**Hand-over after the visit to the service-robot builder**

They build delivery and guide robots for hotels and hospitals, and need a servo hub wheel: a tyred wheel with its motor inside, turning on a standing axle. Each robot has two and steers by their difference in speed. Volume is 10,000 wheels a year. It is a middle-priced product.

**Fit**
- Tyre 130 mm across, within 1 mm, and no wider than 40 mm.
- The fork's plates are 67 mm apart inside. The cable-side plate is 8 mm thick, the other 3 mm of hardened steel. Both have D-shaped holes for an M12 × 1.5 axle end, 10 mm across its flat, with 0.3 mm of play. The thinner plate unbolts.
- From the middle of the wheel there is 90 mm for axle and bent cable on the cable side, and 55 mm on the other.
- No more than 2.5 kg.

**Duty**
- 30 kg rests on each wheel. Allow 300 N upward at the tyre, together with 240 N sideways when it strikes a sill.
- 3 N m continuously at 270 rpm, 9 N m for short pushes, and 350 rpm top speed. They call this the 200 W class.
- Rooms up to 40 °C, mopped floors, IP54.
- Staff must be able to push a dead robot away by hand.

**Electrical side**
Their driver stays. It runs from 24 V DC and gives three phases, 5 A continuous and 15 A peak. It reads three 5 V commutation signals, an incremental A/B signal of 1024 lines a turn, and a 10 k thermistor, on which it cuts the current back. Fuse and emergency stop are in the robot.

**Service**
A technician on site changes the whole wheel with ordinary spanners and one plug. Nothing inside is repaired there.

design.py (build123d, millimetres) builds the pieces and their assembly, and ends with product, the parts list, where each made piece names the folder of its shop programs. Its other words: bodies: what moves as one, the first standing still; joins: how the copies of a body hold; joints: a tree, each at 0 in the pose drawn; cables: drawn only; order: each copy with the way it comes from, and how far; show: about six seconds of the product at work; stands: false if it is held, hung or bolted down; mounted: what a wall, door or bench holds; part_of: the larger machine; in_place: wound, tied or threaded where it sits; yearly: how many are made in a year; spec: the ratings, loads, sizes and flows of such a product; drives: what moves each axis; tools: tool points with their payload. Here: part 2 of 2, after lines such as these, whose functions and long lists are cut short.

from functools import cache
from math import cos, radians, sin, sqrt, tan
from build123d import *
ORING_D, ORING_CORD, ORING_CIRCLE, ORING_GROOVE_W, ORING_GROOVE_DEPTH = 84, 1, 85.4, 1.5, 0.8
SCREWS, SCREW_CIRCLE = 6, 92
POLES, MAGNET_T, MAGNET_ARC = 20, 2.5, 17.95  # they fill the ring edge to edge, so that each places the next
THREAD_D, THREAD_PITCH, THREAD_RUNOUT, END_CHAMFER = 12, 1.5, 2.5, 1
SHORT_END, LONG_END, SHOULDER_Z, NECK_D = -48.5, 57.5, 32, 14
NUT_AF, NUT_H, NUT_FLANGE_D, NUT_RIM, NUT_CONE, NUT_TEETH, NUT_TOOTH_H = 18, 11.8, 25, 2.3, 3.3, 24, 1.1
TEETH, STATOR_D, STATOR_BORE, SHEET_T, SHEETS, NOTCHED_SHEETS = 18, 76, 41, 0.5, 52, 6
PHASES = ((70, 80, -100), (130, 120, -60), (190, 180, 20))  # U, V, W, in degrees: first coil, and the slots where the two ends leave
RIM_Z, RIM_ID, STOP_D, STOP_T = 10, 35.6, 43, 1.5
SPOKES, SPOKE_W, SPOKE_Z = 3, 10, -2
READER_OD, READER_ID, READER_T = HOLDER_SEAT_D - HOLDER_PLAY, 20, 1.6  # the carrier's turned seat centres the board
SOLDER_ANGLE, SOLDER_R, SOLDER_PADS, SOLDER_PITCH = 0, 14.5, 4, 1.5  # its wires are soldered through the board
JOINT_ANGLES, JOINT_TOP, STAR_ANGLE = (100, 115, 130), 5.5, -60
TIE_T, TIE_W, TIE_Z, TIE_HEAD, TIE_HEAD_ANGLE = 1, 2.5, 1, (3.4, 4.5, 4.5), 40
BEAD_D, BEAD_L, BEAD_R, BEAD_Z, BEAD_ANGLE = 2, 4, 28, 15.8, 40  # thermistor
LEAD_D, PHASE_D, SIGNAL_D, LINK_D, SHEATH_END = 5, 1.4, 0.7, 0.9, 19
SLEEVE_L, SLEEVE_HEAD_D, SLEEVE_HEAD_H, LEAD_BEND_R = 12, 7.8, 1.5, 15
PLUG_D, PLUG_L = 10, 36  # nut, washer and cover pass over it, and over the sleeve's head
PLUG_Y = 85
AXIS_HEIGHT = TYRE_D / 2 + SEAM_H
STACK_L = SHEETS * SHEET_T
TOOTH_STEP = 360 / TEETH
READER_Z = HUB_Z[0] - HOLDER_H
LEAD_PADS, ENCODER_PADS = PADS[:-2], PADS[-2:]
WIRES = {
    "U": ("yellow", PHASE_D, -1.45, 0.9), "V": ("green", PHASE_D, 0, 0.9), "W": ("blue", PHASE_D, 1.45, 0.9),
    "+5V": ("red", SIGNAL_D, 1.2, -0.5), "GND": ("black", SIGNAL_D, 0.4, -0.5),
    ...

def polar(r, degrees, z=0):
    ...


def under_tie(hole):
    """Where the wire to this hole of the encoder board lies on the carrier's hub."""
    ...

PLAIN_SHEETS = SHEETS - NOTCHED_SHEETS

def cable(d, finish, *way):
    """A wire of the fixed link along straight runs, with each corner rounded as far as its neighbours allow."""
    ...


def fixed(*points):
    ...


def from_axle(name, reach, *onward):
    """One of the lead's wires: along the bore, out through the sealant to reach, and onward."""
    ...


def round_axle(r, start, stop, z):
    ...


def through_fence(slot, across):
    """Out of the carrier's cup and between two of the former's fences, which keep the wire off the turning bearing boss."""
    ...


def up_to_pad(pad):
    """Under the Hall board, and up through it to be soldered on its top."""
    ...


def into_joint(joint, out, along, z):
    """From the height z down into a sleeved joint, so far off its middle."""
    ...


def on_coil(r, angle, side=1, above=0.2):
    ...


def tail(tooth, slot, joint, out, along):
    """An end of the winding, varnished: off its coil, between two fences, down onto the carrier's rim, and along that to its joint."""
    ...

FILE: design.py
def down_to_board(hole):
    """Down the hub under the cable tie, and through the windows of carrier and holder into the encoder board."""
    end = polar(SOLDER_R, SOLDER_ANGLE) + polar((hole - (SOLDER_PADS + 1) / 2) * SOLDER_PITCH, SOLDER_ANGLE - 90)
    return [*(under_tie(hole) + Vector(0, 0, z) for z in (TIE_Z + TIE_W + 2, TIE_Z - 1.2)),
            *(end + Vector(0, 0, z) for z in (SPOKE_Z - 1.2, READER_Z - READER_T))]


def wiring():
    bend = LONG_END + SLEEVE_HEAD_H + LEAD_BEND_R
    wires = [cable(LEAD_D, "black rubber", *((x, y, AXIS_HEIGHT) for x, y in ((SHEATH_END, 0), (bend, 0), (bend, 1.5 * LEAD_BEND_R), (0, PLUG_Y))), (0, PLUG_Y, PLUG_L))]
    for k, (name, joint) in enumerate(zip("UVW", JOINT_ANGLES)):  # phases, to their joints
        z = 9.9 + 1.5 * k
        wires.append(from_axle(name, 14.6, polar(17, 25, z - 1.8), polar(15.6, 52, z - 1), polar(14.4, 74, z), *into_joint(joint, -0.5, 0, z)))
    for pad in LEAD_PADS:  # supply and Hall signals
        wires.append(from_axle(pad[0], 13.2, *up_to_pad(pad)))
    for k, name in enumerate(("T1", "T2")):  # thermistor
        across = 0.8 * k - 0.4
        wires.append(from_axle(name, 17.4, polar(17.4, BEAD_ANGLE - 18, 10.2 - 0.9 * k), *through_fence(BEAD_ANGLE, across),
                               polar(BEAD_R - BEAD_L / 2, BEAD_ANGLE, BEAD_Z) + polar(across, BEAD_ANGLE + 90)))
    for hole, name, z in ((3, "B", 8.3), (4, "A", 7.3)):  # encoder signals, with a loop for slack
        wires.append(from_axle(name, 14.2, polar(17, -16, z), polar(17, -42, z), polar(11.8, -42, z - 0.6), polar(11.6, -22, z - 0.6), *down_to_board(hole)))
    for hole, pad in enumerate(ENCODER_PADS, 1):  # encoder supply, from the Hall board
        wires.append(cable(SIGNAL_D, f"{WIRES[pad[0]][0]} plastic", *fixed(*up_to_pad(pad)[::-1], *down_to_board(hole))))
    for k, ((first, slot_in, slot_out), joint) in enumerate(zip(PHASES, JOINT_ANGLES)):  # the winding: joint, three coils, across to the three opposite, star point
        r, last = 25.5 + 1.5 * k, first - 180
        wires += [tail(first, slot_in, joint, 0.8, 0), tail(last, slot_out, STAR_ANGLE, 0.6 if k == 1 else -0.2, 0.7 * (k - 1))]
        for a in (first, first + TOOTH_STEP, last, last + TOOTH_STEP):
            wires.append(cable(LINK_D, "copper", *fixed(on_coil(31.5, a, -1), on_coil(31.9, a + TOOTH_STEP / 2, -1, 1.2), on_coil(31.5, a + TOOTH_STEP, -1))))
        wires.append(cable(LINK_D, "copper", *fixed(on_coil(r, first + 2 * TOOTH_STEP, -1), *round_axle(r + 0.8, first + 55, first + 205, -17.9),
                                                    on_coil(r, last + 2 * TOOTH_STEP, -1))))
    return wires


# ---------------------------------------------------------------- product

def copies(name, count, first=1):
    return [f"{name}-{k}" for k in range(first, first + count)]


def put(names, side=1, travel=40):
    return {"put": [names] if isinstance(names, str) else names, "from": [side, 0, 0], "travel": travel}


def made(folder, material, finish, **more):
    return {"folder": folder, "material": material, "finish": finish, **more}


def bought(name, material, finish, grams, **more):
    return {"bought": name, "material": material, "finish": finish, "grams": grams, **more}


def thread(male, d, pitch, start, stop):
    return {"male": male, "d": d, "pitch": pitch, "from": list(start), "to": list(stop)}


def cover_group(n, side):
    steps = [{"put": [f"Cover-{n}"]}, put([f"Bearing outer ring-{n}", f"Bearing inner ring-{n}"], -side, 20), put(f"Lip seal-{n}", side, 10)]
    return {"group": f"cover {n}", "steps": steps + [put("Encoder ring-1", -side, 10)] * (side < 0)}


STACK = copies("Stator lamination", PLAIN_SHEETS) + copies("Notched lamination", NOTCHED_SHEETS)
MAGNETS = [f"{pole} magnet-{k + 1}" for k in range(POLES // 2) for pole in ("North", "South")]
CENTRE = [0, 0, AXIS_HEIGHT]


def coil_at(angle):
    return f"Coil-{int(angle % 360 // TOOTH_STEP) + 1}"


product = {
    "name": "Servo hub wheel, 130 mm, two-ended axle",
    "yearly": 10000,
    "pieces": {
        "Axle": made("axle", "alloy steel 42CrMo4", "blackened steel", threads=[
            thread(True, THREAD_D, THREAD_PITCH, (0, 0, side * (SHOULDER_Z + THREAD_RUNOUT)), (0, 0, tip)) for side, tip in ((1, LONG_END), (-1, SHORT_END))]),
        "Stator carrier": made("stator_carrier", "aluminium A380", "aluminium"),
        "Stator lamination": made("stator_lamination", "electrical steel M400-50A", "steel"),
        "Notched lamination": made("notched_lamination", "electrical steel M400-50A", "steel"),
        "Coil former": made("coil_former", "PPS-GF40", "grey plastic"),
        "Slot liner": made("slot_liner", "PET laminate DMD class F", "white plastic"),
        "Slot wedge": made("slot_wedge", "PET laminate DMD class F", "white plastic"),
        "Hall insulator": made("hall_insulator", "PET laminate DMD class F", "white plastic"),
        "Hall board": made("hall_board", "FR4 class F", "green plastic"),
        "Encoder holder": made("encoder_holder", "PPS-GF40", "black plastic"),
        "Encoder board": made("encoder_board", "FR4 class F", "green plastic"),
        "Washer": made("washer", "steel C45", "zinc steel"),
        "Rotor ring": made("rotor_ring", "mild steel S235", "zinc steel"),
        "Tyre": made("tyre", "rubber NR", "black rubber"),
        "Cover": made("cover", "aluminium A380", "black paint"),
        "Coil": bought("enamelled copper wire 0.85 mm, class F, 25 turns, 5 A rated, 15 A peak", "copper", "copper", 9.5),
        "North magnet": bought("NdFeB N38SH arc magnet 26 x 12.8 x 2.5, north pole inward", "NdFeB", "nickel", 6),
        "South magnet": bought("NdFeB N38SH arc magnet 26 x 12.8 x 2.5, south pole inward", "NdFeB", "nickel", 6),
        "Encoder ring": bought("NdFeB N35SH ring magnet 35 x 30 x 3, 16 poles on its face", "NdFeB", "nickel", 5.7),
        "Hall sensor": bought("Hall latch SS41F, TO-92S, 5 V", "epoxy", "black plastic", 0.1),
        "Thermistor": bought("NTC thermistor 10k B3950, epoxy bead, 150 C", "epoxy", "black plastic", 0.1),
        "Sleeved joint": bought("solder splice 20 A in a 3 mm silicone glass cap", "silicone", "white plastic", 0.4),
        "Cable tie": bought("cable tie 2.5 x 150, PEEK, 155 C", "PEEK", "grey plastic", 0.4),
        "Sealant": bought("white silicone sealant", "silicone", "white rubber", 0.3),
        "Lead sleeve": bought("grommet 6 x 12, moulded on the lead", "rubber CR", "black rubber", 0.2),
        "Motor plug": bought("keyed motor plug on its lead, 3 poles 15 A and 9 poles 1 A, IP65", "PVC", "black plastic", 5),
        "Key": bought("parallel key DIN 6885 A 5 x 5 x 10", "steel", "steel", 1.8),
        "Circlip": bought("circlip DIN 471 17 x 1", "spring steel", "blackened steel", 0.8, flexible=True),
        "Shim": bought("shim ring DIN 988 15 x 21 x 0.5", "steel", "steel", 0.7),
        "Wave washer": bought("wave washer 15.3 x 19.5 x 0.3, three waves, 0.85 free", "spring steel", "blackened steel", 0.3, flexible=True),
        "Lip seal": bought("rotary shaft seal G 14 x 20 x 3", "rubber NBR", "black rubber", 1),
        "Flange nut": bought("serrated flange nut DIN 6923 M12 x 1.5", "steel", "zinc steel", 19.5,
                             threads=[thread(False, THREAD_D, THREAD_PITCH, (0, 0, 0), (0, 0, NUT_H))]),
        "Bearing inner ring": {"bought": "BEARING 6002", "grams": 9},
        "Bearing outer ring": {"bought": "BEARING 6002", "grams": 21},
        "O-ring": {"bought": f"ORING {ORING_D}x{ORING_CORD}"},
        # Both go in with thread locker, the cover screws at 1 N m and the encoder screws, which clamp plastic, at 0.08 N m.
        "Cover screw": {"bought": "ISO10642 M3x8", "finish": "blackened steel"},
        "Encoder screw": {"bought": "ISO7045 M2x8"},
    },
    "bodies": {
        "stator": ["Axle-1"],
        "wheel": ["Rotor ring-1", "Tyre-1", "Encoder ring-1", *MAGNETS, *copies("Cover screw", 2 * SCREWS),
                  *(f"{name}-{n}" for name in ("Cover", "O-ring", "Bearing outer ring", "Lip seal") for n in (1, 2))],
    },
    "joins": [
        ["Axle-1", "Stator carrier-1", "press"], ["Key-1", "Axle-1", "press"], ["Circlip-1", "Axle-1", "snap"],  # the keyseat is P9, drawn at the key's size
        *([a, b, "glue"] for a, b in zip(STACK, STACK[1:])),  # the sheets' bonding varnish
        *([sheet, "Stator carrier-1", "glue"] for sheet in STACK[:int((RIM_Z + STACK_L / 2) / SHEET_T) - 1]),  # retaining compound
        ["Coil former-1", STACK[-1], "glue"], ["Coil former-2", STACK[0], "glue"],  # the winding's varnish holds these, and liners, coils and wedges
        *([coil, "Coil former-1", "glue"] for coil in copies("Coil", TEETH)),
        *([liner, coil, "glue"] for liner, coil in zip(copies("Slot liner", TEETH), copies("Coil", TEETH))),
        *([wedge, coil, "glue"] for wedge, coil in zip(copies("Slot wedge", TEETH), copies("Coil", TEETH))),
        *([sensor, STACK[-1], "glue"] for sensor in copies("Hall sensor", 3)),
        *([sensor, "Hall board-1", "solder"] for sensor in copies("Hall sensor", 3)),
        ["Hall insulator-1", "Coil former-1", "glue"], ["Hall board-1", "Hall insulator-1", "glue"],
        ["Thermistor-1", coil_at(BEAD_ANGLE), "glue"],
        *(["Cable tie-1", held, "tie"] for held in ("Stator carrier-1", *copies("Sleeved joint", 4))),
        ["Sealant-1", "Axle-1", "glue"], ["Lead sleeve-1", "Axle-1", "glue"],
        ["Tyre-1", "Rotor ring-1", "overmould"], *([magnet, "Rotor ring-1", "glue"] for magnet in MAGNETS), ["Encoder ring-1", "Cover-2", "glue"],
        *([f"{name}-{n}", f"Cover-{n}", "press"] for name in ("Bearing outer ring", "Lip seal") for n in (1, 2)),
    ],
    "joints": [{"name": "spin", "type": "hinge", "on": "stator", "moves": "wheel", "at": CENTRE, "axis": [1, 0, 0]}],
    # 18 slots, 20 poles, 150 turns and 0.34 ohm a phase in star, the middle coil of each three wound the other way: 3.2 N m at 5 A and,
    # as the teeth saturate, 9.2 N m at 15 A. 350 rpm takes 20 V of the 24. It brakes electrically.
    # 5 A costs 25 W in cold copper. At 2 to 2.5 K/W the winding settles at 100 to 122 C in a room at 25 C, and at 118 to 142 C in one at 40 C.
    # Insulation, boards and tie are for 155 C: the driver is to cut the current back when the thermistor reads 145 C, if it takes that setting.
    "drives": [{"joint": "spin", "by": ["Coil-1", "North magnet-1"], "rated": 3, "peak": 9, "speed": 2100, "brake": False}],
    "tools": [{"on": "Axle-1", "at": CENTRE, "payload_kg": 30}],  # no tool: the share of the robot that rests on the axle
    # Supply: the robot's servo driver, a unit of its own, which also holds the fuse and the stop circuit that cuts the phases.
    #   Phases U, V, W: 24 V, 5 A rated, 15 A peak, 0.75 mm2 PTFE wire: plug, lead, sleeved joints 1 to 3, six coils each, star point (joint 4).
    #   Sensor rail: 5 V, 40 mA from the driver, red and black: plug, lead, Hall board J1; on from J2 to the encoder board, where a regulator makes 3.3 V.
    #   Hall sensors: Hall board J1, thin yellow, green and blue, to the driver's Hall inputs.
    #   Encoder, 1024 lines: encoder board, white (A, hole 4) and purple (B, hole 3), to the driver's encoder inputs.
    #     The chip's direction is set with its trim, so that A leads B while the phases run U, V, W.
    #   Thermistor: grey and brown, to the driver's temperature input. There is no brake, fan or stop button in the wheel.
    "cables": wiring(),
    "order": [
        {"put": ["Axle-1"]},
        {"put": ["Key-1"], "from": list(fixed((-1, 0, 0))[0] - Vector(CENTRE)), "travel": 10},
        {"group": "core", "steps": [
            {"put": [STACK[0]]}, *(put(sheet, 1, 5) for sheet in STACK[1:]),
            put(copies("Slot liner", TEETH)), put("Coil former-1", 1, 10), put("Coil former-2", -1, 10),
            *({"put": [coil], "in_place": "wound"} for coil in copies("Coil", TEETH)),
            put(copies("Slot wedge", TEETH)), put("Stator carrier-1", -1)]},
        put("@core", -1, 70), put("Circlip-1", -1, 50),
        put(copies("Hall sensor", 3), 1, 15), put("Thermistor-1", 1, 10),
        # Plug and sleeve come moulded on the lead. Its free end is fed in at the axle's tip, and draws the sleeve in after it.
        {"put": ["Motor plug-1"], "from": [0, 0, 1], "travel": 20}, put("Lead sleeve-1", 1, 20),
        # The wires are put through insulator and Hall board and soldered on top, before the two go down over the sensors' legs.
        put("Hall insulator-1", 1, 10), put("Hall board-1", 1, 10), put(copies("Sleeved joint", 4), 1, 20),
        put("Encoder holder-1", -1, 50),
        # The encoder's wires are put through its board as it goes on, and soldered and trimmed on its open side once it is screwed down.
        put("Encoder board-1", -1, 50), put(copies("Encoder screw", SPOKES), -1, 20),
        {"put": ["Cable tie-1"], "in_place": "tied"}, {"put": ["Sealant-1"], "in_place": "poured"}, put("Shim-1", 1, 50), put("Wave washer-1", 1, 50),
        {"group": "rotor", "steps": [
            {"put": ["Rotor ring-1"]}, put("Tyre-1"),  # the tyre is moulded on
            *(put(magnet) for magnet in MAGNETS),  # each down to the shoulder, along its neighbour's edge
            put("O-ring-2", -1, 10), cover_group(2, -1), put("@cover 2", -1, 20), put(copies("Cover screw", SCREWS, SCREWS + 1), -1, 15)]},
        # The magnets snatch the stator, so this is done on a guided press: it holds the axle between centres, and the rotor by the ring's bare end.
        # While it still holds them, a probe reaches the encoder's test pads through carrier and holder, and the chip is trimmed to its own ring.
        put("@rotor", -1, 80),
        put("O-ring-1", 1, 10), cover_group(1, 1), put("@cover 1", 1, 50), put(copies("Cover screw", SCREWS), 1, 15),
        put("Washer-1", 1, 30), put("Washer-2", -1, 20), put("Flange nut-1", 1, 30), put("Flange nut-2", -1, 20),
    ],
    "show": [{"move": {"spin": 30}, "seconds": 1}, {"move": {"spin": 540}, "seconds": 3}, {"move": {"spin": 0}, "seconds": 2}],
    "stands": False, "mounted": ["Axle-1"], "part_of": "service robot",
    "spec": {
        "grams": 2000, "volts": 24, "watts": 200, "ip": 54,
        "loads": [{"on": "Tyre-1", "newtons": 300, "way": [0, 0, 1], "at": [0, 0, 0]}, {"on": "Tyre-1", "newtons": 240, "way": [-1, 0, 0], "at": [0, 0, 0]},
                  {"joint": "spin", "newton_metres": 9}],
    },
}
